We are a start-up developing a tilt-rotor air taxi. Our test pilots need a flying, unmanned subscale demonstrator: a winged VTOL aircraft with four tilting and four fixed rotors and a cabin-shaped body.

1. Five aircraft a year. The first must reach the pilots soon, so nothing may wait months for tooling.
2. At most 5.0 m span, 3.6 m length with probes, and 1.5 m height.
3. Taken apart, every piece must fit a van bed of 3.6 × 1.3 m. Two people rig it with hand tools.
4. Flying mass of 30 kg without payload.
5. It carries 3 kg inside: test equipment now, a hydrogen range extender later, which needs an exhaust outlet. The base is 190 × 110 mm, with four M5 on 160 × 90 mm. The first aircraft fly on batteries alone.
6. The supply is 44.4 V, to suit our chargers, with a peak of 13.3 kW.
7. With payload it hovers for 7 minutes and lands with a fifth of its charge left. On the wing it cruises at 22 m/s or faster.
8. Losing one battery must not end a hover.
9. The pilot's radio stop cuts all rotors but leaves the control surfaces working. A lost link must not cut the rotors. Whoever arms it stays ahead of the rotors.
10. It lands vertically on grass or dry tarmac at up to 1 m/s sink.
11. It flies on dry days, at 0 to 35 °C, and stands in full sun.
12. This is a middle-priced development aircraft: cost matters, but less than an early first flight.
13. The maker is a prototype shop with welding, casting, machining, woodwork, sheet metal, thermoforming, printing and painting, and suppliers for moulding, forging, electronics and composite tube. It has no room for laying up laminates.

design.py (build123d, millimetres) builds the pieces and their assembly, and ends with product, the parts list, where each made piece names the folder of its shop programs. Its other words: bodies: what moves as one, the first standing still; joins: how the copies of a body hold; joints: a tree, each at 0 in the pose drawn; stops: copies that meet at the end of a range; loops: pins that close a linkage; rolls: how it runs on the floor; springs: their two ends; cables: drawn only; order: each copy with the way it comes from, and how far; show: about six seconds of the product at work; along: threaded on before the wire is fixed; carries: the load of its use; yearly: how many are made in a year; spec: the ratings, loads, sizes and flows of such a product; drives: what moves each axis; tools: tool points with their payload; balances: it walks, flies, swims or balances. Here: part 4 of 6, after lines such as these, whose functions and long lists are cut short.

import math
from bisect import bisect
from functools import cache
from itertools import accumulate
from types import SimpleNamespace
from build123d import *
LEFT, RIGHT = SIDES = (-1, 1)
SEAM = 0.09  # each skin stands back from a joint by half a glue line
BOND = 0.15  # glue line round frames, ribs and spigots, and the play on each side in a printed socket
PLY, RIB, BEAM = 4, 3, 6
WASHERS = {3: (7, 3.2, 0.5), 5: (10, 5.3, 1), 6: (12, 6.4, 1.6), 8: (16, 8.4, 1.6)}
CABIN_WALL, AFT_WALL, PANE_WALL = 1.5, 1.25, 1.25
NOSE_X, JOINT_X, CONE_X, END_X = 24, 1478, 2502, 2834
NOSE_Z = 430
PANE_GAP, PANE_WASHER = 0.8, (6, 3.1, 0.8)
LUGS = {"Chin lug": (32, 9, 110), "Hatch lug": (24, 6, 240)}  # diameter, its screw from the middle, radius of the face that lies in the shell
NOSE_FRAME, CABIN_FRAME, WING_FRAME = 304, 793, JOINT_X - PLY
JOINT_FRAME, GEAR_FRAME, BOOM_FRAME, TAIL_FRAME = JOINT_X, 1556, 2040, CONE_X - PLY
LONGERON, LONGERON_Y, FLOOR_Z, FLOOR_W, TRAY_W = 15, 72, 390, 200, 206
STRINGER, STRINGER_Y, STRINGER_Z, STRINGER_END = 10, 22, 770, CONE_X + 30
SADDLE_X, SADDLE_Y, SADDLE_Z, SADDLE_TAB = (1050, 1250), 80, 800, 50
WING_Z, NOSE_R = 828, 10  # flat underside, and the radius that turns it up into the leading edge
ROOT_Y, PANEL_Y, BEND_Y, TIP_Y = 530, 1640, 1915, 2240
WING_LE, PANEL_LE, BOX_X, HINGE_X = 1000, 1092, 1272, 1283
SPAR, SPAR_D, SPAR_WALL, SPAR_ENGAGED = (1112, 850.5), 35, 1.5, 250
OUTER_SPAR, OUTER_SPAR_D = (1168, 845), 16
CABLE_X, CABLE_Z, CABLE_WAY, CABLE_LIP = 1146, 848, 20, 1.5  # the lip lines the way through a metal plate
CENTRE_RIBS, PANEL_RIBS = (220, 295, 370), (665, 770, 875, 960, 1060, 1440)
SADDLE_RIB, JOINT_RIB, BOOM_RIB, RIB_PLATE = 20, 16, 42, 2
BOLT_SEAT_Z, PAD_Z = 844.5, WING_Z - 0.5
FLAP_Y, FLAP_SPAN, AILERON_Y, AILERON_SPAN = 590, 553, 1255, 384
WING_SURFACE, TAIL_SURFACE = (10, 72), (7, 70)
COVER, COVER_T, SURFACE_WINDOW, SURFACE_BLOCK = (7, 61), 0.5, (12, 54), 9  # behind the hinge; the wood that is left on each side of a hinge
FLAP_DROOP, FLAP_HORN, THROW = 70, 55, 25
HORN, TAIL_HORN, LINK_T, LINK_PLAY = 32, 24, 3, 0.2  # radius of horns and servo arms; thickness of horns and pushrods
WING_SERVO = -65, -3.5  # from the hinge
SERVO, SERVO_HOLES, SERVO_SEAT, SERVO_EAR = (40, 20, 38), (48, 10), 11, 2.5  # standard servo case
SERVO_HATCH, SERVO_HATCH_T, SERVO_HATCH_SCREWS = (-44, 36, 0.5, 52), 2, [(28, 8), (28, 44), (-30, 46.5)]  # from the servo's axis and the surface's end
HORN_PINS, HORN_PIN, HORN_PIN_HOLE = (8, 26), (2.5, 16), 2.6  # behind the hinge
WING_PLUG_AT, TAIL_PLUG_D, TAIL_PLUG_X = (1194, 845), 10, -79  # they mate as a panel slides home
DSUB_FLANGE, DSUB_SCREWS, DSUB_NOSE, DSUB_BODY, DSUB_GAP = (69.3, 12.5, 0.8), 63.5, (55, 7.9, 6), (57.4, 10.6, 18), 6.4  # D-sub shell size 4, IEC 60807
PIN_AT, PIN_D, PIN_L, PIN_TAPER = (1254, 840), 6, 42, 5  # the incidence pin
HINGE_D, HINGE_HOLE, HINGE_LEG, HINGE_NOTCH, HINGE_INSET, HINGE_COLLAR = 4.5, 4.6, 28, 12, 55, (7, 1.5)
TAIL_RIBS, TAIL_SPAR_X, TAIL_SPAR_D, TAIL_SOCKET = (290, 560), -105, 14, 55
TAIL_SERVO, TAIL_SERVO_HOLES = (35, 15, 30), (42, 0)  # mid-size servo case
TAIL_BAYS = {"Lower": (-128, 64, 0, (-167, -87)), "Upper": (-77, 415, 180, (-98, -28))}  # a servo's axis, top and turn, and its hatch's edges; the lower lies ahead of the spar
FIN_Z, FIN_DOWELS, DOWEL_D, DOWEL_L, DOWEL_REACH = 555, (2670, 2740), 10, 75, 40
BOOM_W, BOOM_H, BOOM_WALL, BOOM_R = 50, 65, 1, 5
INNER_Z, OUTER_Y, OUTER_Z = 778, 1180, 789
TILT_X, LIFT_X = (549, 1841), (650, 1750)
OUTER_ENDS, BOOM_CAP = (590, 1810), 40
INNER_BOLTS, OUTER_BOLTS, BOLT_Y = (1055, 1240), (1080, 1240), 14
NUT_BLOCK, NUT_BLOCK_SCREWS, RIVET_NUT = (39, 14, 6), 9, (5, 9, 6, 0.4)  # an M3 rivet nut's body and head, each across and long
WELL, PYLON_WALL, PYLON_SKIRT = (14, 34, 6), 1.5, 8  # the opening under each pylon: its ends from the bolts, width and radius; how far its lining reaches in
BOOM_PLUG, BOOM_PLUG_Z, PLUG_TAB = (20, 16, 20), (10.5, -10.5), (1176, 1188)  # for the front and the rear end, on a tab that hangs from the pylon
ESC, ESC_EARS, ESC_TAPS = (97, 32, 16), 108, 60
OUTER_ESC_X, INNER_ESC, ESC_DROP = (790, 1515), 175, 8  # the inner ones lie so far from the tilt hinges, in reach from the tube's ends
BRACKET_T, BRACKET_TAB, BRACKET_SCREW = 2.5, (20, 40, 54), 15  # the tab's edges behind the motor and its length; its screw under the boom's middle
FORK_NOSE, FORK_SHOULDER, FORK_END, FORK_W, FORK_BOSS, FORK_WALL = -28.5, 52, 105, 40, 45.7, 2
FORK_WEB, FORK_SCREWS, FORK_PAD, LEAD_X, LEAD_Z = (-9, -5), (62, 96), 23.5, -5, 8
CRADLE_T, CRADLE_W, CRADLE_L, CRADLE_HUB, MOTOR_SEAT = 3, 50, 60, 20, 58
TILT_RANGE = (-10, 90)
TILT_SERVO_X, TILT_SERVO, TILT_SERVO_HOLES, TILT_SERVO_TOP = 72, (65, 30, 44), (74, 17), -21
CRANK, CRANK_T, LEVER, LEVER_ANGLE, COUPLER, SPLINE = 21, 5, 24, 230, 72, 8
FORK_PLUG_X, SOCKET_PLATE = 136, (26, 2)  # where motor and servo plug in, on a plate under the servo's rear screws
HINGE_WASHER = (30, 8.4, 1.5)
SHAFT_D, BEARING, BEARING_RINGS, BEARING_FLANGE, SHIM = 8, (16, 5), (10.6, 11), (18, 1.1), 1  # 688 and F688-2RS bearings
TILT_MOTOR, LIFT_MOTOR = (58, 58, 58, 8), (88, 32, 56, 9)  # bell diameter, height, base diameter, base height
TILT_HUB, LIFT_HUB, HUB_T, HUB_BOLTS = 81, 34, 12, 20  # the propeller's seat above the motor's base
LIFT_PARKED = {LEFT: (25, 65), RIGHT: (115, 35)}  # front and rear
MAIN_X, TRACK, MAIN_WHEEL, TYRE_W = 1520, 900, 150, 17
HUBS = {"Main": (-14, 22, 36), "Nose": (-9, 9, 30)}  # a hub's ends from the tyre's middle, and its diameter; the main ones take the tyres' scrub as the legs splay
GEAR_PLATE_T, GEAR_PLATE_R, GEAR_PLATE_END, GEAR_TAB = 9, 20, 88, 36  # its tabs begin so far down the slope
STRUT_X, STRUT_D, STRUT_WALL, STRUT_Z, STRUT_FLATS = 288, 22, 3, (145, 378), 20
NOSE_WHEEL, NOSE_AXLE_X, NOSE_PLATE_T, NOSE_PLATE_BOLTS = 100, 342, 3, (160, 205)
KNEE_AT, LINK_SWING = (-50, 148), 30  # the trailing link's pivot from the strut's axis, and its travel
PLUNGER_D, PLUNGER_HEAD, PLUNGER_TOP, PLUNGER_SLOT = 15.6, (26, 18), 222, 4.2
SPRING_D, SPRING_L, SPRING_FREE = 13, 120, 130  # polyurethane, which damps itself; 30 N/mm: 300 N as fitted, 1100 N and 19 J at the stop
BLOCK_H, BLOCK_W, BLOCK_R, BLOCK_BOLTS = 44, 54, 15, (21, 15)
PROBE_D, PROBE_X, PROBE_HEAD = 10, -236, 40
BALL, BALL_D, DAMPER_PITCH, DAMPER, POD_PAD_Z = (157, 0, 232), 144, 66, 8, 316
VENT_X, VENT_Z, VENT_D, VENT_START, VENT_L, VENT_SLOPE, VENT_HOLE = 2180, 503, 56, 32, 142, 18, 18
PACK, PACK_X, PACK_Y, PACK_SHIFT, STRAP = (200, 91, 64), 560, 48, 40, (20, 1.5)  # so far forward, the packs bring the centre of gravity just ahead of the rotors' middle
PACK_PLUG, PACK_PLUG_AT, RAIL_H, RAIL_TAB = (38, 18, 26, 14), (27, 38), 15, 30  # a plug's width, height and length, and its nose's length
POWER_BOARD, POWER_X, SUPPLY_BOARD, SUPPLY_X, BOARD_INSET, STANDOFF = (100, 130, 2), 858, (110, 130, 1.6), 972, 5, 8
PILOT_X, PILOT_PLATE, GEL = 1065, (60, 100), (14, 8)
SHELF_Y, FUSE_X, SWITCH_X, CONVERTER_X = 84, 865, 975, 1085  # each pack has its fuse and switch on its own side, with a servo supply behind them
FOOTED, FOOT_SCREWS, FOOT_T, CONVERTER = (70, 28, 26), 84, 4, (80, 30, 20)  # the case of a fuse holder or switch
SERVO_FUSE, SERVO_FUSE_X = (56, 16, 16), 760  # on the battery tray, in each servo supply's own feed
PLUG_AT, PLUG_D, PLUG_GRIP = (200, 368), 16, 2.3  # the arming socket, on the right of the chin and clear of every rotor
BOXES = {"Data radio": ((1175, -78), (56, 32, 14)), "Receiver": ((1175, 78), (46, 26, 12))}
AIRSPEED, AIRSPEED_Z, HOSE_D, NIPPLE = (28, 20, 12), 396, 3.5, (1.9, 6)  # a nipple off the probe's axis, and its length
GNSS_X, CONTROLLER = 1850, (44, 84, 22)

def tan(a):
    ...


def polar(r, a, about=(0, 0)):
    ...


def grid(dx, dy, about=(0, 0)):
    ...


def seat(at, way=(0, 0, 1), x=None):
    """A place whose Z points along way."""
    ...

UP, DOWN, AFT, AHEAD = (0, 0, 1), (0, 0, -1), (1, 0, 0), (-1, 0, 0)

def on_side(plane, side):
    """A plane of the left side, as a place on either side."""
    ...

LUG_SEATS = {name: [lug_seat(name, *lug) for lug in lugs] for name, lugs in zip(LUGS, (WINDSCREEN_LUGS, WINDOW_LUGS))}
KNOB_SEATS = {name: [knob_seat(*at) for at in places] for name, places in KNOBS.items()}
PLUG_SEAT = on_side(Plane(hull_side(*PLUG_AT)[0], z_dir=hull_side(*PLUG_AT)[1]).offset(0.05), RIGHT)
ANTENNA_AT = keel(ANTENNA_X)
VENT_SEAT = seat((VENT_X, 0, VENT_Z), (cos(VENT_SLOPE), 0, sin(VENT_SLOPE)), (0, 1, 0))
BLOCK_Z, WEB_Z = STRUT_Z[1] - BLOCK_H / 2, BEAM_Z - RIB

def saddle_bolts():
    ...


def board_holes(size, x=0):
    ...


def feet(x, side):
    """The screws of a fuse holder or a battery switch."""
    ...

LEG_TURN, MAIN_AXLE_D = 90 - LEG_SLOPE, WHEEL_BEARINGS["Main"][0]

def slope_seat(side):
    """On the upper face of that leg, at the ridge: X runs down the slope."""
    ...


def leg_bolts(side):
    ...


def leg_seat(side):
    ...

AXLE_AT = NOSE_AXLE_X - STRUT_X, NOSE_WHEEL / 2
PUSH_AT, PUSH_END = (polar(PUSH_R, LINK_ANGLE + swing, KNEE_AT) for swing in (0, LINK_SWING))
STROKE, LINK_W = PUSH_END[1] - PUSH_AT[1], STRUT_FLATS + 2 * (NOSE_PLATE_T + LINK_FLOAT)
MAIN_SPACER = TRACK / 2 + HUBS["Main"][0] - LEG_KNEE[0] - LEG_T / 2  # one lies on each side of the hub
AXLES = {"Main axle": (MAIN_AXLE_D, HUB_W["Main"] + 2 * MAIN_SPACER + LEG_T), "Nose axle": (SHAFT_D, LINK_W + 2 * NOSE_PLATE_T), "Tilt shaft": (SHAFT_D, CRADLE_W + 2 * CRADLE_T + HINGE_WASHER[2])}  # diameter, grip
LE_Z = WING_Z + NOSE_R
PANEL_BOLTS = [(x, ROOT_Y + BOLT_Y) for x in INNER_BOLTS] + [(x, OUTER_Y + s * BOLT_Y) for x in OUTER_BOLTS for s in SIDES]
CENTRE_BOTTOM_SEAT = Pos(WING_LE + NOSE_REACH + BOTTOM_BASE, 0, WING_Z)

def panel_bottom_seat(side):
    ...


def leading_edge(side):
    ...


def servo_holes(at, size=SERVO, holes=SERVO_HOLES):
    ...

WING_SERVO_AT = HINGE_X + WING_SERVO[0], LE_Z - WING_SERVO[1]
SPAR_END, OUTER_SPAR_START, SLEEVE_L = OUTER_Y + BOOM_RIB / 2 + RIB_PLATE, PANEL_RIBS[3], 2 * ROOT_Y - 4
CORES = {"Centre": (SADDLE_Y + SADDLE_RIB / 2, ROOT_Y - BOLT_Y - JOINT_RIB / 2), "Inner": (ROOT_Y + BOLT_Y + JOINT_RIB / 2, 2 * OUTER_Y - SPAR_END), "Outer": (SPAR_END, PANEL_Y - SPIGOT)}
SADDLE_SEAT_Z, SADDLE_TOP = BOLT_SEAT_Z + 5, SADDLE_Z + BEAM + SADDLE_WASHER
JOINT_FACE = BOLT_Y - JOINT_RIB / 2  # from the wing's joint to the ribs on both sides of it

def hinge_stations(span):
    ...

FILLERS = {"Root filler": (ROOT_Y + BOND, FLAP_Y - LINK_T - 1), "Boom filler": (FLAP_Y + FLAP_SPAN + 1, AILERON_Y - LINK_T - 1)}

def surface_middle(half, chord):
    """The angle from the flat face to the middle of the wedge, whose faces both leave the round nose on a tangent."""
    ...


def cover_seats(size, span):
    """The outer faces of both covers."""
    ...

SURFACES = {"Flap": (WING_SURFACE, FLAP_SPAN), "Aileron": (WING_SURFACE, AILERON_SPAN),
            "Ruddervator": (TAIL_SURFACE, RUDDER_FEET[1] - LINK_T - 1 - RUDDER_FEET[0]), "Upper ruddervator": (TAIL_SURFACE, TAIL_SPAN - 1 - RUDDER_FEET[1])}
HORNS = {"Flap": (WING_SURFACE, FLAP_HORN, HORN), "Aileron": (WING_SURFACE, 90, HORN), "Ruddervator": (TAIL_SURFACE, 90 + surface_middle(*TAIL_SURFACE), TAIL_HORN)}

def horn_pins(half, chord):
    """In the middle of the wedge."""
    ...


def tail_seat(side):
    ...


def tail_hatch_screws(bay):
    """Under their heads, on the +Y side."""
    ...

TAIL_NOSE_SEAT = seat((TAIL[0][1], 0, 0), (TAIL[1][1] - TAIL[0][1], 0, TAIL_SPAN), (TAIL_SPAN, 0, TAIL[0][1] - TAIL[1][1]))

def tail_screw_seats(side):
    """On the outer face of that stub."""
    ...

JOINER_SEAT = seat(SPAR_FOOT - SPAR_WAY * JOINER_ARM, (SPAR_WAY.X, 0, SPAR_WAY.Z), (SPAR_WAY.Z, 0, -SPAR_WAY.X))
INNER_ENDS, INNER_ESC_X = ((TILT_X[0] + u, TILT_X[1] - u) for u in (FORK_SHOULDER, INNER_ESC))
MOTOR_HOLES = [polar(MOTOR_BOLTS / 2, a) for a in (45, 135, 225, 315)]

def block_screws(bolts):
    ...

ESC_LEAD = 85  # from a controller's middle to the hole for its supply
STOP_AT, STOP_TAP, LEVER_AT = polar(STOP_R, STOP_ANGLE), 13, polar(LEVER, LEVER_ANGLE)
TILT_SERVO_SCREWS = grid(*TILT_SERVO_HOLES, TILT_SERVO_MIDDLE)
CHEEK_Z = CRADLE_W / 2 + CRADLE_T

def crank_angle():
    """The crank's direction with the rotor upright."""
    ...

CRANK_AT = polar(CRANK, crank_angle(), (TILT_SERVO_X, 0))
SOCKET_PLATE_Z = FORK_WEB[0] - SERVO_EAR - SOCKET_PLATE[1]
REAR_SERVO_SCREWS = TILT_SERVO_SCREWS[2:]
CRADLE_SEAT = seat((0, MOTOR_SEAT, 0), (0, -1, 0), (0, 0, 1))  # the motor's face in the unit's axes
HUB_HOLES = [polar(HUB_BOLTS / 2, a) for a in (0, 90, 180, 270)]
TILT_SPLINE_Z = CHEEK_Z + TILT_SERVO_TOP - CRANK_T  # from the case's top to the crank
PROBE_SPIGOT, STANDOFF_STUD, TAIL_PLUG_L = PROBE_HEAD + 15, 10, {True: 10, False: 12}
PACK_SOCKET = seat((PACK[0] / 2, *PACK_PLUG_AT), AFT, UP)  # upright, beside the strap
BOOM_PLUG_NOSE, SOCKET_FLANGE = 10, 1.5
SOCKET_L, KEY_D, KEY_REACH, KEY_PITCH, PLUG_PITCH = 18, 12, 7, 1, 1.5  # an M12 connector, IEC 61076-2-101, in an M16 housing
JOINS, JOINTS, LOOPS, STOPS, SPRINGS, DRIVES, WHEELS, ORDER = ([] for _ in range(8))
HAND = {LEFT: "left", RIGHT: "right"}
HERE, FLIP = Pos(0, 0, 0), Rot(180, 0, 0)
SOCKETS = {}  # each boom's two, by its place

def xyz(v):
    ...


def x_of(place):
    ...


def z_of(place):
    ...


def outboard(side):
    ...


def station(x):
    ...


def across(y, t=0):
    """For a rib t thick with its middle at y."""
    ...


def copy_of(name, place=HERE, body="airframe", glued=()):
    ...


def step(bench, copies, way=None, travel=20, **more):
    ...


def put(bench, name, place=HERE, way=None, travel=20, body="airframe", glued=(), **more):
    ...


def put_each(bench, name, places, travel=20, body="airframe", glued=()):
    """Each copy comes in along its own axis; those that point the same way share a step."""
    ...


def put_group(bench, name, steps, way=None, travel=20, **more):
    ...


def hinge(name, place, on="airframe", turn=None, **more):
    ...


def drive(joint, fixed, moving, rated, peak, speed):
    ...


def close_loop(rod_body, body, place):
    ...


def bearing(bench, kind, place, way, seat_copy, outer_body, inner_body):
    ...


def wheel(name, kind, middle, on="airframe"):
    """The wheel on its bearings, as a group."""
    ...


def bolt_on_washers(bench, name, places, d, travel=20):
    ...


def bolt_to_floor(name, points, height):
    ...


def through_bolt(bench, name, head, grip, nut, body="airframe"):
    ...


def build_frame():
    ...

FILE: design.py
def build_main_gear():
    near, far, _ = HUBS["Main"]
    for side in SIDES:
        name, middle = f"{HAND[side]} wheel", seat((MAIN_X, side * TRACK / 2, MAIN_WHEEL / 2), outboard(side), AFT)
        put(ORDER, "Main leg", leg_seat(side), -z_of(slope_seat(side)))
        put_each(ORDER, "Cap screw M5x16", [p * Pos(0, 0, GEAR_PLATE_T) for p in leg_bolts(side)])
        put_each(ORDER, "Wheel spacer", [middle * Pos(0, 0, near - MAIN_SPACER)])
        put_group(ORDER, name, wheel(name, "Main", middle), outboard(side))
        put_each(ORDER, "Wheel spacer", [middle * Pos(0, 0, far)])
        through_bolt(ORDER, "Main axle", middle * Pos(0, 0, far + MAIN_SPACER), AXLES["Main axle"][1], MAIN_AXLE_D)


def build_nose_gear():
    def crosswise(at, y=0):
        return seat((STRUT_X + at[0], y, at[1]), outboard(LEFT), AFT)

    link, outside = "nose link", STRUT_FLATS / 2 + NOSE_PLATE_T
    put(ORDER, "Nose strut", Pos(STRUT_X, 0, 0), DOWN, BLOCK_H + 10)
    put(ORDER, "Spring seat", Pos(STRUT_X, 0, PLUNGER_TOP + SPRING_L), UP, 50)
    through_bolt(ORDER, "Cap screw M5x40", crosswise((0, BLOCK_Z), -BLOCK_R), 2 * BLOCK_R, 5)
    spring = put(ORDER, "Nose spring", Pos(STRUT_X, 0, PLUNGER_TOP), DOWN, PLUNGER_TOP + SPRING_L - STRUT_Z[0] + 5)
    plunger = put(ORDER, "Nose plunger", Pos(STRUT_X, 0, 0), DOWN, PLUNGER_TOP - STRUT_Z[0] + 5, "nose plunger")
    for side in SIDES:
        put(ORDER, "Nose plate", Pos(STRUT_X, 0) * across(side * (outside - NOSE_PLATE_T / 2), NOSE_PLATE_T), outboard(side))
    bolts = [through_bolt(ORDER, "Cap screw M4x35", crosswise((0, z), -outside), 2 * outside, 4) for z in NOSE_PLATE_BOLTS]
    put_each(ORDER, "Link tube", [crosswise(at, LINK_W / 2) for at in (KNEE_AT, PUSH_AT)], LINK_W + 10, link)
    for side in SIDES:
        put(ORDER, "Nose arm", Pos(STRUT_X, 0) * across(side * (LINK_W + NOSE_PLATE_T) / 2, NOSE_PLATE_T), outboard(side), body=link)
    grip = AXLES["Nose axle"][1]
    for at in (KNEE_AT, PUSH_AT):
        through_bolt(ORDER, "Cap screw M5x40", crosswise(at, -grip / 2), grip, 5, link)
    hinge(link, crosswise(KNEE_AT), turn=(0, LINK_SWING))
    JOINTS.append({"name": "nose plunger", "type": "slide", "on": "airframe", "moves": "nose plunger", "at": [STRUT_X, 0, PLUNGER_TOP], "axis": xyz(UP)})
    LOOPS.append({"between": ["nose plunger", link], "type": "slot", "along": xyz(AFT), "at": xyz(crosswise(PUSH_AT).position), "axis": xyz(outboard(LEFT))})
    STOPS.extend({"joint": link, "at": at, "between": [plunger, bolts[0]]} for at in (0, LINK_SWING))
    SPRINGS.append({"copy": spring, "from": ["nose plunger", [STRUT_X, 0, PLUNGER_TOP]], "to": ["airframe", [STRUT_X, 0, PLUNGER_TOP + SPRING_L]]})
    middle = crosswise(AXLE_AT)
    bench = wheel("nose wheel", "Nose", middle, link)
    put_each(bench, "Nose spacer", [middle * turn * Pos(0, 0, HUBS["Nose"][1]) for turn in (HERE, FLIP)], body=link)
    put_group(ORDER, "nose wheel", bench, AFT, NOSE_WHEEL)
    through_bolt(ORDER, "Nose axle", middle * Pos(0, 0, grip / 2), grip, 8, link)


DECK, AIRSPEED_SEAT = FLOOR_Z + PLY, seat((NOSE_FRAME, 0, AIRSPEED_Z), AHEAD, (0, 1, 0))


def build_equipment(f):
    for name, size, x in (("Power board", POWER_BOARD, POWER_X), ("Supply board", SUPPLY_BOARD, SUPPLY_X)):
        bolt_to_floor("Board standoff", board_holes(size, x), 0)
        put(ORDER, name, Pos(x, 0, DECK + STANDOFF), UP)
        put_each(ORDER, "Button screw M3x6", [Pos(*p, DECK + STANDOFF + size[2]) for p in board_holes(size, x)])
    for side in SIDES:
        for name, x in (("Fuse holder", FUSE_X), ("Battery switch", SWITCH_X)):
            put(ORDER, name, Pos(x, side * SHELF_Y, DECK), UP)
            bolt_to_floor("Cap screw M3x16", feet(x, side), FOOT_T)
        for name, x, base in (("Servo fuse", SERVO_FUSE_X, f.tray), ("Servo supply", CONVERTER_X, f.floor)):
            put(ORDER, name, Pos(x, side * SHELF_Y, DECK), UP, glued=[base])  # on foam tape that peels off
    for name, (at, _) in BOXES.items():
        put(ORDER, name, Pos(*at, DECK), UP, glued=[f.floor])  # on foam tape that peels off
    put(ORDER, "Airspeed sensor", AIRSPEED_SEAT, AHEAD, glued=[f.nose])  # on foam tape
    pads = put_each(ORDER, "Gel pad", [Pos(*p, DECK) for p in grid(PILOT_PLATE[0] - GEL[0], PILOT_PLATE[1] - GEL[0], (PILOT_X, 0))], glued=[f.floor])  # self-adhesive on both faces
    plate = put(ORDER, "Controller plate", Pos(PILOT_X, 0, DECK + GEL[1]), UP, glued=pads)
    put(ORDER, "Flight controller", Pos(PILOT_X, 0, DECK + GEL[1] + RIB), UP, glued=[plate])  # on foam tape
    put(ORDER, "Satellite antenna", Pos(GNSS_X, 0, STRINGER_Z + STRINGER / 2), UP, glued=f.stringers)  # on foam tape


def tape_seams(section, shells):
    """Half of each tape goes into the left shell, and the right shell closes on the other half."""
    for seam in ("crown", "keel"):
        put(ORDER, f"{section} {seam} tape", HERE, outboard(RIGHT), 260, glued=shells)


def build_hull(f):
    cabin, tail = [], []
    for side in SIDES:
        bench = []
        shell = put(bench, f"Cabin shell {HAND[side]}", glued=f.sides[side] + cabin)
        for name, seats in LUG_SEATS.items():
            for lug, _ in seats:
                place = on_side(lug, side)
                put_each(bench, "Floating nut M3", [place * Pos(LUGS[name][1], 0) * FLIP], glued=[put(bench, name, place, -z_of(place), glued=[shell])])
        if side == RIGHT:
            put(bench, "Arming socket", PLUG_SEAT, z_of(PLUG_SEAT), 40, glued=[shell])  # bedded in sealant
            put_each(bench, "Socket nut", [PLUG_SEAT * Pos(0, 0, -PLUG_GRIP) * FLIP], 30)
            cap = put(ORDER, "Nose cap", HERE, outboard(side), 80, glued=cabin + [shell])
            tape_seams("Cabin", cabin + [shell])
        put_group(ORDER, f"{HAND[side]} cabin side", bench, outboard(side), 260)
        cabin.append(shell)
    put(ORDER, "Radio antenna", Pos(ANTENNA_AT), DOWN, glued=cabin)
    for side in SIDES:
        if side == RIGHT:
            tape_seams("Tail", tail + ["Tail shell right-1"])
        tail.append(put(ORDER, f"Tail shell {HAND[side]}", glued=f.rear + tail, path=[[GEAR_FRAME + 10 - JOINT_X, 0, 0], [0, side * 260, 0]]))
    cone = put(ORDER, "Tail cone", HERE, AFT, 50, glued=f.stringers + f.rear[-1:])
    joiner = put(ORDER, "Tail joiner", JOINER_SEAT, x_of(JOINER_SEAT), 30, glued=[cone])
    end = put(ORDER, "Tail cap", HERE, x_of(JOINER_SEAT), 30, glued=[cone, joiner])
    dowels = [put(ORDER, "Fin dowel", Pos(x, 0, FIN_Z - DOWEL_L / 2), DOWN, DOWEL_L, glued=[end]) for x in FIN_DOWELS]
    put(ORDER, "Ventral fin", HERE, DOWN, DOWEL_L, glued=dowels + [cone, end])
    elbow = put(ORDER, "Vent elbow", HERE, DOWN, 40, glued=tail)
    put_each(ORDER, "Vent pipe", [VENT_SEAT * Pos(0, 0, VENT_START)], 30, glued=[elbow])
    mast = put_each(ORDER, "Probe mast", [seat((NOSE_X + 10, 0, NOSE_Z), AHEAD, UP)], 50, glued=[cap])
    put(ORDER, "Pitot head", seat((PROBE_X, 0, NOSE_Z), AFT, UP), AHEAD, 30, glued=mast)
    return cabin


def build_camera(cabin):
    pad = put(ORDER, "Camera pad", HERE, DOWN, 50, glued=cabin)
    corners = grid(DAMPER_PITCH, DAMPER_PITCH, BALL)
    JOINS.extend([insert, pad, "press"] for insert in put_each(ORDER, "Insert M3", [seat((*p, POD_PAD_Z), DOWN) for p in corners]))  # knurled and melted in
    step(ORDER, [copy_of("Damper", Pos(*p, POD_PAD_Z - DAMPER)) for p in corners], DOWN)
    parts = [copy_of(name, Pos(BALL), body) for name, body in (("Gimbal base", "airframe"), ("Gimbal yoke", "camera pan"), ("Camera ball", "camera tilt"), ("Camera lens", "camera tilt"))]
    step(ORDER, parts, DOWN, 30)
    for x, y in corners:
        put(ORDER, "Lock nut M3", seat((x, y, POD_PAD_Z - DAMPER - 2), DOWN), path=[[0, 0, -5.5], [x - BALL[0], y, 0]])
    hinge("camera pan", Pos(BALL), turn=(-170, 170))
    hinge("camera tilt", seat(BALL, outboard(RIGHT)), "camera pan", (-90, 20))
    drive("camera pan", parts[0], parts[1], 0.3, 0.5, 60)
    drive("camera tilt", parts[1], parts[2], 0.3, 0.5, 60)


SERVOS = {"Servo": (SERVO, SERVO_HOLES, 2, 3), "Tail servo": (TAIL_SERVO, TAIL_SERVO_HOLES, 1, 1.5)}  # case, its holes, rated and peak torque


def fit_servo(bench, name, kind, link, hand, servo, angle, way, turn=0):
    """link: origin on the hinge line, level with the servo's top, Z the way its output points; hand: the side of its Y on which the horn lies."""
    (size, holes, *torques), axis = SERVOS[kind], link * Pos(servo[0], hand * servo[1])
    case, arm = axis * Rot(0, 0, turn), axis * Rot(0, 0, hand * angle)
    parts = [copy_of(f"{kind} case", case), copy_of(f"{kind} arm", arm, f"{name} servo")]
    step(bench, parts, way, SERVO[2])
    put_each(bench, "Tapping screw 2.9x9.5", [case * Pos(*p, SERVO_EAR - SERVO_SEAT) for p in servo_holes((0, 0), size, holes)])
    hinge(f"{name} servo", arm)
    drive(name, *parts, *torques, 300)


def fit_surface(bench, name, kind, pushrod, spar, link, hand, servo, angle, droop, turn):
    """A wing's surface lies on the same side of its horn as the servo does, a ruddervator on the other."""
    def lying(z0, z1):
        return link * (Pos(0, 0, z0) if hand > 0 else Pos(0, 0, z1) * FLIP)

    (size, span), group = SURFACES[kind], []
    tail = size == TAIL_SURFACE
    horn_kind, hinges, free = ("Ruddervator", "Tail hinge", -z_of(link)) if tail else (kind, "Hinge", z_of(link))
    foot, first = (1 + LINK_T, 1) if tail else (1 - span, 1 + LINK_T - HORN_PIN[1])
    base = lying(foot, foot + span)
    surface = put(group, kind, base * Rot(0, 0, droop), body=name)
    put_each(group, f"{kind} cover", [base * Rot(0, 0, droop) * p * Pos(0, 0, -COVER_T) for p in cover_seats(size, span)], 10, name, [surface])
    horn = put(group, f"{horn_kind} horn", lying(1, 1 + LINK_T) * Rot(0, 0, droop), free, body=name, glued=[surface])
    pins = lying(first, first + HORN_PIN[1]) * Rot(0, 0, droop)
    step(group, [copy_of("Dowel pin", pins * Pos(*p), name, [surface, horn]) for p in horn_pins(*size)], free)
    for z in hinge_stations(span):
        leg = base * Pos(0, 0, z) * Rot(0, 0, droop + surface_middle(*size))
        step(group, [copy_of(f"{hinges} fork", base * Pos(0, 0, z), glued=[spar]), copy_of(f"{hinges} leg", leg, name, [surface])], -x_of(leg), 2 * HINGE_LEG)
    put_group(bench, name, group, x_of(link), HINGE_LEG)
    x, y = polar(HORNS[horn_kind][2], angle)
    on_arm, on_horn = (link * Pos(x + u, hand * (y + v), 1 + LINK_T) for u, v in (servo, (0, 0)))
    put_each(bench, pushrod, [seat((on_arm * Pos(0, 0, LINK_PLAY)).position, z_of(link), on_horn.position - on_arm.position)], 10, f"{name} rod")
    put_each(bench, "Shoulder screw", [on_arm], 12, f"{name} servo")
    put_each(bench, "Shoulder screw", [on_horn], 12, name)
    hinge(name, base * Pos(0, 0, span / 2), turn=turn)
    hinge(f"{name} rod", on_arm, f"{name} servo")
    close_loop(f"{name} rod", name, on_horn)


def close_joint_rib(bench, kind, side, facing, rib, spar, travel):
    """The plate and connector on one side of the wing's joint; facing is 1 on the centre wing and -1 on a panel."""
    way, y = outboard(side * facing), side * (ROOT_Y - facing * (JOINT_FACE - RIB_PLATE))
    plate = put(bench, f"{kind} rib plate", across(y - way.Y * RIB_PLATE / 2, RIB_PLATE), way, travel, glued=[rib, spar])
    flange = seat((WING_PLUG_AT[0], y, WING_PLUG_AT[1]), way, (-way.Y, 0, 0))
    put_each(bench, "Wing socket" if facing > 0 else "Wing plug", [flange], DSUB_BODY[2] + 10)
    put_each(bench, "Button screw M3x6", [flange * Pos(s * DSUB_SCREWS / 2, 0, DSUB_FLANGE[2]) for s in SIDES], 12)
    return plate


def bond_sleeve(bench, name, foot, host):
    return put(bench, name, Pos(foot), DOWN, 50, glued=[host])


def boom_seat(side, outer):
    return Pos(0, side * (ROOT_Y, OUTER_Y)[outer], (INNER_Z, OUTER_Z)[outer])


def boom_socket(place, end):
    """The face of the socket that serves that end of a boom; it looks aft."""
    return place * seat((PLUG_TAB[1] + SOCKET_FLANGE, 0, BOOM_PLUG_Z[end]), AFT, (0, 1, 0))


def fit_pylon(bench, kind, place, sleeves):
    """It stays on the wing. The inner one reaches under the panel, which slides over it: there each bolt's sleeve is in two halves."""
    pylon = put(bench, f"{kind} pylon", place * Pos(0, 0, BOOM_H / 2), DOWN, 30, glued=sleeves)
    if kind == "Inner":
        for x in INNER_BOLTS:
            bond_sleeve(bench, "Half sleeve", (x, math.copysign(ROOT_Y + BOLT_Y, place.position.Y), INNER_Z + BOOM_H / 2), pylon)
    SOCKETS[tuple(place.position)] = put_each(bench, "Boom socket", [boom_socket(place, end) for end in (0, 1)], BOOM_PLUG[2] + 5, glued=[pylon])


def build_centre_wing():
    bench, ribs, plates, sleeves = [], [], [], {}
    sleeve = put(bench, "Spar sleeve", seat((SPAR[0], -SLEEVE_L / 2, SPAR[1]), outboard(RIGHT), AFT))
    rows = [("Saddle rib", SADDLE_Y, 0), *[(f"Wing rib {y}", y + RIB / 2, RIB) for y in CENTRE_RIBS], ("End rib", ROOT_Y - BOLT_Y, 0)]
    for side in SIDES:
        half = [put(bench, name, across(side * y, t), outboard(side), ROOT_Y + SADDLE_RIB - y, glued=[sleeve]) for name, y, t in rows]
        plates.append(close_joint_rib(bench, "End", side, 1, half[-1], sleeve, 20))
        for x in SADDLE_X:
            bond_sleeve(bench, "Saddle sleeve", (x, side * SADDLE_Y, SADDLE_TOP), half[0])
        sleeves[side] = [bond_sleeve(bench, "Inner sleeve", (x, side * (ROOT_Y - BOLT_Y), INNER_Z + BOOM_H / 2), half[-1]) for x in INNER_BOLTS]
        ribs += half
    # The wing's leads are laid in the ribs now, while it is open.
    nose = put(bench, "Centre nose strip", HERE, AHEAD, glued=ribs)
    bottom = put(bench, "Centre bottom skin", CENTRE_BOTTOM_SEAT, DOWN, 50, glued=ribs + plates + [nose])
    web = put(bench, "Centre web", station(BOX_X - RIB), UP, 50, glued=ribs + [bottom])
    plain, lid = [rib for rib in ribs if rib.startswith("Wing rib")], []
    top = put(lid, "Centre top skin", glued=[rib for rib in ribs if rib not in plain] + plates + [bottom, web, nose])
    for side, under in zip(SIDES, (plain[:len(CENTRE_RIBS)], plain[len(CENTRE_RIBS):])):
        put(lid, f"Centre core {HAND[side]}", HERE, DOWN, 50, glued=[top] + under)
    put_group(bench, "centre wing top", lid, UP, 60)
    for side in SIDES:
        fit_pylon(bench, "Inner", boom_seat(side, 0), sleeves[side])
    put_group(ORDER, "centre wing", bench, UP, 60)
    bolt_on_washers(ORDER, "Cap screw M6x55", [Pos(*p, SADDLE_SEAT_Z) for p in saddle_bolts()], 6, 90)


def build_panel(side):
    bench, ribs, out, hand = [], [], outboard(side), HAND[side]
    links = [seat((HINGE_X, side * (y + 1), LE_Z), -out, AFT) for y in (FLAP_Y, AILERON_Y)]
    surfaces = [(f"{hand} flap", links[0], FLAP_HORN + FLAP_DROOP), (f"{hand} aileron", links[1], 90)]
    spar = put(bench, "Wing spar", seat((SPAR[0], side * (ROOT_Y - SPAR_ENGAGED), SPAR[1]), out, AFT))
    rows = [("Root rib", ROOT_Y + BOLT_Y, 0), ("Boom rib", OUTER_Y, 0), *[(f"Wing rib {y}", y + RIB / 2, RIB) for y in PANEL_RIBS]]
    rows += [("Boom rib plate", OUTER_Y + s * (BOOM_RIB + RIB_PLATE) / 2, RIB_PLATE) for s in SIDES]
    outer = []
    for name, y, t in sorted(rows, key=lambda row: row[1]):
        glued, travel = [spar] * (y < SPAR_END) + outer, (PANEL_Y if outer else SPAR_END) + BOOM_RIB - y
        ribs.append(put(bench, name, across(side * y, t), out, travel, glued=glued))
        if y - t / 2 == OUTER_SPAR_START:
            outer = put_each(bench, "Outer spar", [seat((OUTER_SPAR[0], side * OUTER_SPAR_START, OUTER_SPAR[1]), out, AFT)], 300, glued=ribs[-1:])
    root, boom_rib = ribs[0], ribs[-3]
    JOINS.extend([plate, boom_rib, "glue"] for plate in (ribs[-4], ribs[-2]))
    ribs.append(close_joint_rib(bench, "Root", side, -1, root, spar, SPAR_ENGAGED + 20))
    put_each(bench, "Incidence pin", [seat((PIN_AT[0], side * (ROOT_Y + JOINT_FACE + JOINT_RIB), PIN_AT[1]), -out, AFT)], 30, glued=[root, ribs[-1]])
    for x, y in PANEL_BOLTS[:2]:
        bond_sleeve(bench, "Half sleeve", (x, side * y, PAD_Z), root)
    sleeves = [bond_sleeve(bench, "Outer sleeve", (x, side * y, OUTER_Z + BOOM_H / 2), boom_rib) for x, y in PANEL_BOLTS[2:]]

    def along(y0, y1):
        return seat((HINGE_X, min(side * y0, side * y1), LE_Z), outboard(RIGHT), AFT)

    rear = put(bench, f"Rear spar {hand}", along(ROOT_Y + BOND, PANEL_Y - BOND), AFT, glued=ribs)
    plain = {y: rib for y in PANEL_RIBS for rib in ribs if rib.startswith(f"Wing rib {y}-")}
    nose = put(bench, f"Panel nose strip {hand}", leading_edge(side), AHEAD, glued=[root, boom_rib, *plain.values()])
    underside, lid, hatches = [], [], [Pos(WING_SERVO_AT[0], side * y, WING_Z) for y in (FLAP_Y, AILERON_Y)]
    bottom = put(underside, f"Panel bottom skin {hand}", panel_bottom_seat(side), glued=ribs + [rear, nose])
    put_each(underside, f"Servo frame {hand}", hatches, glued=[bottom])
    put_group(bench, f"{hand} panel underside", underside, DOWN, 50)
    top = put(lid, f"Panel top skin {hand}", glued=[rib for rib in ribs if rib not in plain.values()] + [rear, bottom, nose])
    for bay in ("Inner", "Outer"):
        put(lid, f"{bay} core {hand}", HERE, DOWN, 50, glued=[top] + [rib for y, rib in plain.items() if CORES[bay][0] < y < CORES[bay][1]])
    put_group(bench, f"{hand} panel top", lid, UP, 50)
    fit_pylon(bench, "Outer", boom_seat(side, 1), sleeves)
    bend = put(bench, f"Wing bend {hand}", HERE, out, 30, glued=outer + [top, bottom])
    put(bench, f"Wing tip {hand}", HERE, out, glued=[bend])
    for name, span in FILLERS.items():
        put(bench, name, along(*span), AFT, glued=[rear])
    for place, (surface, link, angle) in zip(hatches, surfaces):
        group = []
        put(group, f"Servo hatch {hand}", place)
        fit_servo(group, surface, "Servo", link, -side, WING_SERVO, angle, UP)
        put_group(bench, f"{surface} hatch", group, DOWN, 40)
        put_each(bench, "Tapping screw 2.9x9.5", [place * Pos(x, side * y) * FLIP for x, y in SERVO_HATCH_SCREWS])
    fit_surface(bench, surfaces[0][0], "Flap", "Wing pushrod", rear, links[0], -side, WING_SERVO, surfaces[0][2], FLAP_DROOP, (-FLAP_DROOP, 0))
    fit_surface(bench, surfaces[1][0], "Aileron", "Wing pushrod", rear, links[1], -side, WING_SERVO, surfaces[1][2], 0, (-THROW, THROW))
    put_group(ORDER, f"{hand} wing panel", bench, out, SPAR_ENGAGED + 20)
    bolt_boom("Cap screw M5x45", [(x, side * y) for x, y in PANEL_BOLTS[:2]])  # through the inner boom, they lock the panel

def build_tail_panel(side):
    bench, place, hand = [], tail_seat(side), HAND[side]
    up, out, frames = z_of(place), Plane(place).y_dir * side, []
    ribs = [put(bench, "Tail root rib", place)]
    put(bench, "Tail socket", place * Pos(TAIL_PLUG_X, 0) * Rot(0, 180, 0), -up, 25, glued=ribs)
    spar = put(bench, "Tail spar", place * Pos(TAIL_SPAR_X, 0, -TAIL_SOCKET + BOND), up, TAIL_SOCKET + 30, glued=ribs)
    for (bay, (_, top, *_)), z in zip(TAIL_BAYS.items(), TAIL_RIBS):
        frames.append(put(bench, f"{bay} servo frame", place, up, TAIL_RIBS[-1] + 80 - top))
        ribs.append(put(bench, f"Tail rib {z}", place * Pos(0, 0, z), up, TAIL_RIBS[-1] + 20 - z, glued=[spar]))
    rear = put(bench, "Tail rear spar", place * Pos(0, 0, BOND), x_of(place), glued=ribs)
    nose = put(bench, "Tail nose strip", place * TAIL_NOSE_SEAT, -x_of(place), glued=ribs[1:])
    skins = [put(bench, "Tail skin B" if side == RIGHT else "Tail skin A", place, -out, 30, glued=ribs + frames + [rear, nose])]
    skins += [put(bench, f"Tail outer skin {hand}", place, out, 30, glued=ribs + frames + [rear, nose] + skins)]
    put(bench, "Tail tip", place, up, glued=skins)
    put(bench, "Tail filler", place * Pos(0, 0, BOND), x_of(place), glued=[rear])
    for (bay, (x, top, turn, _)), kind, pushrod in zip(TAIL_BAYS.items(), ("Ruddervator", "Upper ruddervator"), ("Tail pushrod", "Upper tail pushrod")):
        group, name, link = [], f"{hand} {kind.lower()}", place * Pos(0, 0, top)
        put(group, f"{bay} tail hatch {hand}", place)
        fit_servo(group, name, "Tail servo", link, side, (x, 0), 90, -out, turn)
        put_group(bench, f"{name} hatch", group, out, 40)
        put_each(bench, "Tapping screw 2.9x9.5", [place * seat((u, side * v, w), (0, side, 0)) for u, v, w in tail_hatch_screws(bay)])
        fit_surface(bench, name, kind, pushrod, rear, link, side, (x, 0), 90, -surface_middle(*TAIL_SURFACE), (-THROW, THROW))
    put(ORDER, "Tail plug", place * Pos(TAIL_PLUG_X, 0), up, glued=["Tail cap-1"])
    put_group(ORDER, f"{hand} tail panel", bench, up, TAIL_SOCKET + 20)
    put_each(ORDER, "Tapping screw 2.9x13", tail_screw_seats(side), 25)


def fit_motor(name, kind, size, place, body):
    parts = [copy_of(f"{kind} motor base", place, body), copy_of(f"{kind} motor stator", place, body)]
    parts += [copy_of(f"{kind} motor bearing", place * Pos(0, 0, z), body) for z in (2, size[1] - 10)]
    hinge(name, place, body)
    return parts


def tilt_seat(side, end):
    return seat((TILT_X[end], side * ROOT_Y, INNER_Z), outboard(LEFT), (AFT, AHEAD)[end])


def fork_socket(unit):
    return unit * seat((FORK_PLUG_X, 0, SOCKET_PLATE_Z + SOCKET_PLATE[1] + BOOM_PLUG[1] / 2), AFT, (0, 1, 0))


def rotor_name(side, end, kind):
    return f"{HAND[side]} {('front', 'rear')[end]} {kind}"


def rotor_hand(side, end, outer):
    return side * (-1) ** (end + outer + 1)


PROP_HAND = {1: "CCW", -1: "CW"}


def tilt_unit(side, end):
    unit, tilt, rotor = tilt_seat(side, end), rotor_name(side, end, "tilt"), rotor_name(side, end, "rotor")
    bench, head, axis = [], [], z_of(unit)
    fork = put(bench, "Tilt fork", unit)
    put_each(bench, "Fork grommet", [unit * seat((LEAD_X, BOOM_H / 2, LEAD_Z), (0, 1, 0))])
    ends = [unit * turn * Pos(0, 0, SHIM - CRADLE_W / 2) for turn in (HERE, FLIP)]  # the nut clamps inner rings and tube; the flanges stay just clear of the boss
    bearing(bench, "Tilt", ends[0], -axis, fork, "airframe", tilt)
    put_each(bench, "Tilt tube", [ends[0] * Pos(0, 0, BEARING[1])], FORK_BOSS + 10, tilt)
    bearing(bench, "Tilt", ends[1], axis, fork, "airframe", tilt)
    put_each(bench, "Bearing shim", [p * FLIP for p in ends], 10, tilt)
    case = unit * Pos(TILT_SERVO_X, 0, TILT_SERVO_TOP) * FLIP
    shaft = case * Rot(0, 0, -crank_angle())
    servo = [copy_of("Tilt servo case", case), copy_of("Tilt servo shaft", shaft, f"{tilt} crank")]
    step(bench, servo, -axis, TILT_SERVO[2] + 10)
    put_each(bench, "Cap screw M3x8", [unit * Pos(*p, FORK_WEB[0] - SERVO_EAR) * FLIP for p in TILT_SERVO_SCREWS[:2]])
    plate = put(bench, "Socket plate", unit * Pos(0, 0, SOCKET_PLATE_Z), -axis)
    put_each(bench, "Cap screw M3x10", [unit * Pos(*p, SOCKET_PLATE_Z) * FLIP for p in REAR_SERVO_SCREWS])
    housing = put(bench, "Fork socket", fork_socket(unit), axis, glued=[plate])
    put_each(bench, "Tilt crank", [shaft * Pos(0, 0, TILT_SPLINE_Z)], 10, f"{tilt} crank")
    put_each(bench, "Button screw M5x8", [shaft * Pos(0, 0, TILT_SPLINE_Z + CRANK_T)], 15, f"{tilt} crank")

    motor = unit * CRADLE_SEAT * FLIP
    parked = seat(motor.position, z_of(motor), AFT)
    parts = fit_motor(rotor, "Tilt", TILT_MOTOR, motor, tilt) + [copy_of("Tilt motor bell", parked, rotor)]
    step(head, parts)
    cheeks = put_each(head, "Lever cheek", [unit * CRADLE_SEAT], body=tilt) + put_each(head, "Stop cheek", [unit * CRADLE_SEAT], body=tilt)
    put_each(head, "Cap screw M4x10", [unit * CRADLE_SEAT * Pos(*p, CRADLE_T) for p in MOTOR_HOLES], 20, tilt)
    put_group(bench, f"{rotor} head", head, z_of(motor), 80)
    stop = put_each(bench, "Cap screw M4x10", [unit * Pos(*STOP_AT, FORK_BOSS / 2)])
    put_each(bench, "Tilt shaft", [unit * FLIP * Pos(0, 0, CHEEK_Z)], 80, tilt)
    put_each(bench, "Hinge washer", [unit * Pos(0, 0, CHEEK_Z)], 20, tilt)
    put_each(bench, "Lock nut M8", [unit * Pos(0, 0, CHEEK_Z + HINGE_WASHER[2])], 20, tilt)
    on_crank, on_lever = (unit * Pos(*p, -CHEEK_Z) * FLIP for p in (CRANK_AT, LEVER_AT))
    put_each(bench, "Tilt coupler", [seat((on_crank * Pos(0, 0, LINK_PLAY)).position, -axis, on_lever.position - on_crank.position)], 10, f"{tilt} coupler")
    put_each(bench, "Coupler pin", [on_crank], 15, f"{tilt} crank")
    put(bench, "Thin nut M5", unit * Pos(*LEVER_AT, -CRADLE_W / 2), -x_of(unit), 30, tilt)
    put_each(bench, "Coupler pin", [on_lever], 15, tilt)

    JOINS.append([put_each(bench, "Fork plug", [fork_socket(unit)])[0], housing, "press"])  # outside the boom, on the slack of its leads; sprung contacts and a thumb latch

    hinge(tilt, unit, turn=TILT_RANGE)
    hinge(f"{tilt} crank", shaft)
    hinge(f"{tilt} coupler", on_crank, f"{tilt} crank")
    close_loop(f"{tilt} coupler", tilt, on_lever)
    # The servo's end points are set just inside these stops. Its linkage gears it down by 1.14 at the least.
    STOPS.extend({"joint": tilt, "at": at, "between": [cheeks[1], stop[0]]} for at in TILT_RANGE)
    drive(tilt, *servo, 6, 10, 60)
    drive(rotor, parts[1], parts[-1], 1.9, 2.4, 6 * 6000)
    return bench, parked * Pos(0, 0, TILT_HUB)


def fit_nut_blocks(bench, place, bolts):
    for x, way in zip(bolts, SIDES):
        at = place * Pos(x, 0, BOOM_H / 2 - BOOM_WALL - NUT_BLOCK[2])
        put(bench, "Nut block", at, turn={"at": xyz(at.position), "axis": xyz(UP), "angle": 90}, path=[[-way * (WELL[0] + NUT_BLOCK[0] / 2 + 4), 0, 0], [0, 0, 20]])
    put_each(bench, "Button screw M3x6", [place * Pos(*p, BOOM_H / 2) for p in block_screws(bolts)])


def bolt_boom(screw, points):
    bolt_on_washers(ORDER, screw, [Pos(*p, BOLT_SEAT_Z) for p in points], 5, 80)


def hang_boom(bench, name, place):
    """It is held a hand's breadth under its pylon while the plugs on its slack leads go in, and then raised over them."""
    plugs = put_each(ORDER, "Boom plug", [boom_socket(place, end) for end in (0, 1)])
    JOINS.extend([plug, housing, "press"] for plug, housing in zip(plugs, SOCKETS[tuple(place.position)]))  # sprung contacts and a thumb latch
    put_group(ORDER, name, bench, DOWN, 80)


def build_inner_boom(side):
    bench, place, hubs = [], boom_seat(side, 0), []
    put(bench, "Inner boom", place)
    fit_nut_blocks(bench, place, INNER_BOLTS)
    for end, way in enumerate((AHEAD, AFT)):
        x, unit = INNER_ESC_X[end], tilt_seat(side, end)
        put(bench, "Speed controller", place * Pos(x, 0, BOOM_WALL - BOOM_H / 2), way, INNER_ESC + 20)
        put_each(bench, "Button screw M3x6", [place * Pos(x + s * ESC_TAPS / 2, 0, -BOOM_H / 2) * FLIP for s in SIDES])
        group, hub = tilt_unit(side, end)
        put_group(bench, rotor_name(side, end, "tilt unit"), group, way, FORK_PLUG_X + BOOM_PLUG[2] - FORK_SHOULDER + 10)
        put_each(bench, "Button screw M4x8", [unit * Pos(x, s * BOOM_H / 2) * Rot(-90 * s, 0, 0) for x in FORK_SCREWS for s in SIDES])
        hubs.append(hub)
    hang_boom(bench, f"{HAND[side]} inner boom", place)
    bolt_boom("Cap screw M5x45", [(x, side * (ROOT_Y - BOLT_Y)) for x in INNER_BOLTS])  # it stays on these two while the panel is off
    return hubs


def lift_seat(side, end):
    return Pos(LIFT_X[end], side * OUTER_Y, OUTER_Z + BOOM_H / 2 + BRACKET_T)


def build_outer_boom(side):
    bench, place, hubs = [], boom_seat(side, 1), []
    tube = put(bench, f"Outer boom {HAND[side]}", place)
    fit_nut_blocks(bench, place, OUTER_BOLTS)
    for end, way in enumerate((AHEAD, AFT)):
        rotor, motor = rotor_name(side, end, "lift rotor"), lift_seat(side, end)
        wall = place * seat((OUTER_ESC_X[end], side * BOOM_W / 2, -ESC_DROP), outboard(side), AFT)
        tab = place * seat((LIFT_X[end] + sum(BRACKET_TAB[:2]) / 2, side * BOOM_W / 2, -BRACKET_SCREW), outboard(side))
        esc = wall * Pos(0, 0, RIVET_NUT[3])
        JOINS.extend([nut, tube, "crimp"] for nut in put_each(bench, "Rivet nut M3", [tab, *[wall * Pos(s * ESC_EARS / 2, 0) for s in SIDES]]))
        put(bench, f"Lift bracket {HAND[side]}", seat(motor.position, DOWN, outboard(side)), UP, BOOM_H + 10)
        put_each(bench, "Button screw M3x10", [tab * Pos(0, 0, RIVET_NUT[3] + BRACKET_T)])
        parked = motor * Rot(0, 0, LIFT_PARKED[side][end])
        parts = fit_motor(rotor, "Lift", LIFT_MOTOR, motor, "airframe") + [copy_of("Lift motor bell", parked, rotor)]
        step(bench, parts, UP)
        put_each(bench, "Cap screw M4x10", [motor * Pos(*p, -BRACKET_T - BOOM_WALL) * FLIP for p in MOTOR_HOLES], BOOM_H + 20)
        drive(rotor, parts[1], parts[-1], 2.2, 2.8, 6 * 4750)
        put_each(bench, "Speed controller", [esc])
        put_each(bench, "Button screw M3x10", [esc * Pos(s * ESC_EARS / 2, 0, 2) for s in SIDES])
        put_each(bench, "Boom grommet", [wall * Pos(-way[0] * ESC_LEAD, 0)])
        put_each(bench, "Boom cap", [place * seat((OUTER_ENDS[end], 0, 0), way, (0, 1, 0))], glued=[tube])
        hubs.append(parked * Pos(0, 0, LIFT_HUB))
    hang_boom(bench, f"{HAND[side]} outer boom", place)
    bolt_boom("Cap screw M5x35", [(x, side * y) for x, y in PANEL_BOLTS[2:]])
    return hubs


def fit_propellers(side, end, tilt_hub, lift_hub):
    rotor = rotor_name(side, end, "rotor")
    put_each(ORDER, f"Tilt propeller {PROP_HAND[rotor_hand(side, end, 0)]}", [tilt_hub], 60, rotor)
    put_each(ORDER, "Washer M8", [tilt_hub * Pos(0, 0, HUB_T)], 40, rotor)
    put_each(ORDER, "Lock nut M8", [tilt_hub * Pos(0, 0, HUB_T + WASHERS[8][2])], 40, rotor)
    rotor = rotor_name(side, end, "lift rotor")
    put_each(ORDER, f"Lift propeller {PROP_HAND[rotor_hand(side, end, 1)]}", [lift_hub], 20, rotor)
    put_each(ORDER, "Clamp plate", [lift_hub * Pos(0, 0, HUB_T)], 10, rotor)
    put_each(ORDER, "Button screw M3x20", [lift_hub * Pos(*p, HUB_T + 2) for p in HUB_HOLES], 30, rotor)


def close_cabin(f):
    for side in SIDES:
        place = Pos(PACK_X, side * PACK_Y, DECK)
        pack = put(ORDER, "Battery pack", place, UP, 450)
        strap = put(ORDER, "Battery strap", place, in_place="threaded")
        JOINS.extend([strap, other, "tie"] for other in (pack, f.tray))  # a closed loop round the pack and through two slots in the tray
        JOINS.append([put_each(ORDER, "Battery plug", [place * PACK_SOCKET])[0], pack, "press"])  # sprung contacts and a thumb latch
    # The windscreen is bonded up in place. It is the battery door: with its six thumb screws undone, it springs off in one piece.
    halves = [f"Windscreen {HAND[side]}-1" for side in SIDES]
    put(ORDER, "Windscreen tongue", HERE, AFT, glued=halves)
    put(ORDER, "Windscreen tape", HERE, UP, glued=halves)
    JOINS.append([*halves, "glue"])
    for side in SIDES:
        for name, lug, screw in (("Windscreen", "Chin lug", "Thumb screw"), ("Side hatch", "Hatch lug", "Button screw M3x10")):
            bench, pulls = [], [on_side(at, side) for at in KNOB_SEATS[name]]
            put(bench, f"{name} {HAND[side]}")
            put_each(bench, "Button screw M3x6", [p * Pos(0, 0, -PANE_WALL - SEAM) * FLIP for p in pulls], 12)
            put_each(bench, "Rubber washer", pulls, 10)
            put_each(bench, "Pull knob", [p * Pos(0, 0, PANE_WASHER[2]) for p in pulls], 10)
            put_group(ORDER, f"{HAND[side]} {name.lower()}", bench, outboard(side), 220)
            put_each(ORDER, "Rubber washer", [on_side(at, side) for _, at in LUG_SEATS[lug]], 5)
            put_each(ORDER, screw, [on_side(at.offset(PANE_WASHER[2]), side) for _, at in LUG_SEATS[lug]], 12)
    put_each(ORDER, "Arming plug", [PLUG_SEAT])


def build_aircraft():
    f = build_frame()
    build_main_gear()
    build_nose_gear()
    build_equipment(f)
    build_camera(build_hull(f))
    build_centre_wing()
    hubs = {}
    for side in SIDES:
        tilting = build_inner_boom(side)
        build_panel(side)
        hubs[side] = zip(tilting, build_outer_boom(side))
        build_tail_panel(side)
    for side in SIDES:
        for end, pair in enumerate(hubs[side]):
            fit_propellers(side, end, *pair)
    close_cabin(f)


build_aircraft()


CABLES = []
RED_LEAD, BLACK_LEAD, GREY_LEAD = "#c0281e plastic", "black rubber", "#8a8d91 plastic"
MAIN_D, TWIN_D, BRANCH_D, PHASE_D, LANE = 8, 6, 4, 3, 4.2
SLEEVED_D, SERVO_D, SIGNAL_D = 6, 3, 2  # leads of several cores, each drawn as one; lugs and the plugs at boards and controllers are left off
POWER_TOP, SUPPLY_TOP = DECK + STANDOFF + POWER_BOARD[2], DECK + STANDOFF + SUPPLY_BOARD[2]
STUD_X, STUD_Y = (-28, -42), {"plus": {LEFT: 24, RIGHT: 40}, "minus": {LEFT: -50, RIGHT: -36}}  # these places are in each board's own axes
MOTOR_PLUGS = {(side, outer, end): (36, side * (7 + 14 * (2 * outer + end))) for side in SIDES for outer in (0, 1) for end in (0, 1)}
GIMBAL_OUTLET, SENSE_PLUG = (-44, 6), (-27, 58)
SUPPLY_IN, SERVO_IN, PILOT_POWER, RIBBON = {side: (-49, side * 9) for side in SIDES}, {side: (-12, side * 57) for side in SIDES}, (14, 0), (1, 0)
SIGNAL_PLUGS = {(side, outer, end): (16, side * (22 + 9 * (2 * outer + end))) for side, outer, end in MOTOR_PLUGS}
SERVO_PLUGS = {(side, kind): (43, side * (6 + 11 * k)) for side in SIDES for k, kind in enumerate(("front tilt", "rear tilt", "flap", "aileron", "ruddervator"))}


def rounded(points, r):
    """Points and directions on both sides of each corner, where a bend of radius r starts and ends."""
    points = [Vector(p) for p in points]
    ways = [(q - p).normalized() for p, q in zip(points, points[1:])]
    run = [(points[0], ways[0])]
    for k, p in enumerate(points[1:-1]):
        room = min((points[k] - p).length * (0.5 if k else 0.95), (points[k + 2] - p).length * (0.5 if k + 3 < len(points) else 0.95))
        reach = min(r * tan(ways[k].get_angle(ways[k + 1]) / 2), room)
        run += [(p - ways[k] * reach, ways[k]), (p + ways[k + 1] * reach, ways[k + 1])]
    run.append((points[-1], ways[-1]))
    return [(p, way) for k, (p, way) in enumerate(run) if k == 0 or (p - run[k - 1][0]).length > 0.2]


def lead(d, finish, *points, then=()):
    CABLES.append({"d": d, "finish": finish, "through": [["airframe", xyz(p), xyz(way)] for p, way in rounded(points, 3.5 * d)] + list(then)})


def point(place, *at):
    return (place * Pos(*at)).position


def on_power(at, height):
    return Vector(POWER_X + at[0], at[1], POWER_TOP + height)


def on_supply(at, height):
    return Vector(SUPPLY_X + at[0], at[1], SUPPLY_TOP + height)


def on_box(name, u=0, v=0):
    (x, y), size = BOXES[name]
    return Vector(x + u, y + v, DECK + size[2])


def on_shelf(x, side, height, v=0):
    return Vector(x, side * SHELF_Y + v, DECK + height)


def on_pilot(u, v):
    return Vector(PILOT_X + u, v, DECK + GEL[1] + RIB + CONTROLLER[2])


def raised(p, z):
    return Vector(p.X, p.Y, z)


def hoop(d, finish, start, end, z, *via):
    """Up from one terminal, across at the height z, and down on the other."""
    lead(d, finish, start, raised(start, z), *[(*p, z) for p in via], raised(end, z), end)


def through_wing(side, start, i, j):
    """Up through the saddle and out along the lane i, j behind the spar."""
    x, y, z = CABLE_X + (i - 1.5) * LANE, side * (34 - j * 1.5 * LANE), CABLE_Z + (j - 1.5) * LANE
    under = WEB_Z - 4 - (4 * (j % 2) + i) * LANE - 20 * (j // 2)
    return [start, raised(start, under), (x, y, under), (x, y, z)], x, z


def into_panel(d, finish, side, start, i, j, *rest):
    """A lead that is broken by the connector at the wing's joint: power on its outer poles, the rest between them."""
    run, x, z = through_wing(side, start, i, j)
    pole = WING_PLUG_AT[0] + ((-20, -13, 13, 20)[i] if d == BRANCH_D else (i - 1.5) * LANE)
    back, height = DSUB_GAP / 2 + DSUB_FLANGE[2] + DSUB_BODY[2], WING_PLUG_AT[1]
    lead(d, finish, *run, (x, side * (CENTRE_RIBS[-1] + 25), z), (pole, side * (ROOT_Y - back - 30), height), (pole, side * (ROOT_Y - back), height))
    turn = side * (ROOT_Y + back + 14 + i * LANE)
    lead(d, finish, (pole, side * (ROOT_Y + back), height), (pole, turn, height), (x, turn, z), *rest)


def into_boom(d, finish, side, outer, end, start, lane, v, *rest):
    """Down through the pylon to its socket; then on from the plug, round a loop that lets the boom be lowered clear of both."""
    i, j = lane[0], lane[1] + 2 * outer
    run, x, z = through_wing(side, start, i, j)
    place = boom_seat(side, outer)
    middle, face, half = place.position, boom_socket(place, end).position + (0, v, 0), Vector(BOOM_PLUG[2], 0, 0)
    y = middle.Y - side * ((13, 3)[outer] - 3.5 * lane[1])
    drop = [(x, y, z), (x, y, middle.Z + BOOM_H / 2), (x, face.Y, face.Z), face - half]
    if outer:
        into_panel(d, finish, side, start, i, j, *drop)
    else:
        lead(d, finish, *run, *drop)
    loop = ([(90, BOOM_PLUG_Z[0]), (90, -27), (-70, -27)], [(115, BOOM_PLUG_Z[1]), (115, 19), (70, 19), (70, -24), (135, -24)])[end]
    lead(d, finish, face + half, face + half * 1.6, *[(face.X + u, face.Y + SIDES[end] * 8, middle.Z + w) for u, w in loop], *rest)


def wire_pack(side):
    def on_switch(u, v=0):
        return on_shelf(SWITCH_X + u, side, FOOTED[2], v)

    x, y, ends = PACK_X + PACK[0] / 2 + PACK_PLUG[2], side * PACK_Y + PACK_PLUG_AT[0], FOOTED[0] / 2
    plus, minus = (DECK + PACK_PLUG_AT[1] + s * PACK_PLUG[0] / 4 for s in SIDES)
    fuse = [on_shelf(FUSE_X + s * ends, side, 18) for s in SIDES]
    lead(MAIN_D, RED_LEAD, (x, y, plus), (x + 35, y, plus), (x + 70, side * 145, plus), fuse[0] - (45, 0, 0), fuse[0])  # with slack for shifting the packs
    lead(MAIN_D, RED_LEAD, fuse[1], on_shelf(SWITCH_X - ends, side, 18))
    for s, u in zip(SIDES, STUD_X):
        studs = {pole: on_power((u, STUD_Y[pole][side]), 8) for pole in STUD_Y}
        level, apart = 490 + side * 8 - s * 4, Vector(0, 0, -s * TWIN_D / 2)
        hoop(TWIN_D, RED_LEAD, on_switch(-20 - s * 4), studs["plus"], level - 24)
        lead(TWIN_D, BLACK_LEAD, *[apart + p for p in ((x, y, minus), (x + 25, y, minus))], (x + 70, (y + studs["minus"].Y) / 2, level), raised(studs["minus"], level), studs["minus"])
    hoop(SIGNAL_D, BLACK_LEAD, studs["minus"] + (0, 4, 0), on_switch(0), 438 + side)  # the return of the switch and its standby outlet
    feed, inlet = ([on_shelf(at + s * u, side, size[2]) for s in SIDES] for at, u, size in ((SERVO_FUSE_X, 20, SERVO_FUSE), (CONVERTER_X - 30, 2.5, CONVERTER)))
    hoop(2.5, RED_LEAD, on_shelf(FUSE_X - ends + 6, side, FOOTED[2]), feed[1], 432)  # from the pack's side of the main fuse
    hoop(2.5, RED_LEAD, feed[0], inlet[1], 438, *[(u, side * (SHELF_Y + 22)) for u in (CABIN_FRAME, SWITCH_X + ends)])
    hoop(2.5, BLACK_LEAD, studs["minus"] - (0, 4, 0), inlet[0], 432)
    for s, colour in zip(SIDES, (BLACK_LEAD, RED_LEAD)):
        hoop(BRANCH_D, colour, on_shelf(CONVERTER_X + 30, side, CONVERTER[2], s * 3), on_supply(SERVO_IN[side], 16) + (s * 3.6, 0, 0), 438 + s * 2)
        hoop(SIGNAL_D, colour, on_switch(28, s * 2.5), on_supply(SUPPLY_IN[side], 10) + (0, s * 2.5, 0), 444)
    hoop(SIGNAL_D, GREY_LEAD, on_switch(18), on_pilot(0, side * 20), 452)  # on
    hoop(SIGNAL_D, GREY_LEAD, on_switch(18, side * 6), on_box("Receiver", -14, side * 4), 462 + side * 2, (PILOT_X + 20, SHELF_Y + side * 4))  # stop
    key = [point(PLUG_SEAT, 0, 0, -SOCKET_L - u) + (side * 2, 0, 0) for u in (0, 15)]
    lead(3, GREY_LEAD, *key, (NOSE_FRAME - 30, 104 + side * 2, 430), (CABIN_FRAME, 118 + side * 2, 448), raised(on_switch(10), 448), on_switch(10))


def wire_avionics():
    hoop(3, GREY_LEAD, on_supply(PILOT_POWER, 7), on_pilot(-16, 0), 440)
    hoop(4, GREY_LEAD, on_supply(RIBBON, 9), on_pilot(-8, 0), 448)
    hoop(SIGNAL_D, GREY_LEAD, on_power(SENSE_PLUG, 7), on_pilot(0, -6), 456)
    hoop(3, GREY_LEAD, on_box("Data radio", -15), on_pilot(0, -34), 440)
    hoop(SIGNAL_D, GREY_LEAD, on_box("Receiver"), on_pilot(0, 34), 440)
    hoop(SIGNAL_D, GREY_LEAD, Vector(NOSE_FRAME - AIRSPEED[2] / 2, 6, AIRSPEED_Z + AIRSPEED[1] / 2), on_pilot(0, 6), 507)
    for end, y, z in ((on_power(GIMBAL_OUTLET, 10), 2, 512), (on_pilot(8, 0), -2, 518)):
        hoop(3, BLACK_LEAD, Vector(BALL[0], y, POD_PAD_Z + 2), end, z)
    for s in SIDES:  # total and static pressure
        mast = [(x, s * NIPPLE[0], NOSE_Z) for x in (PROBE_X + PROBE_SPIGOT + NIPPLE[1], 70)]
        lead(HOSE_D, "clear", *mast, *[(x, s * 7, AIRSPEED_Z) for x in (135, NOSE_FRAME - AIRSPEED[2])])
    radio, under = on_box("Data radio", 20), FLOOR_Z - LONGERON - 15
    lead(2.5, BLACK_LEAD, ANTENNA_AT + (0, 0, 12), raised(ANTENNA_AT, under), *[(radio.X, -FLOOR_W / 2 - 10, z) for z in (under, 424)], raised(radio, 424), radio)  # round the floor, clear of the payload
    puck = Vector(GNSS_X - 30, 0, STRINGER_Z + 13)
    lead(3, BLACK_LEAD, puck, puck - (60, 0, 0), (1600, 0, 700), raised(on_pilot(16, 0), 700), on_pilot(16, 0))
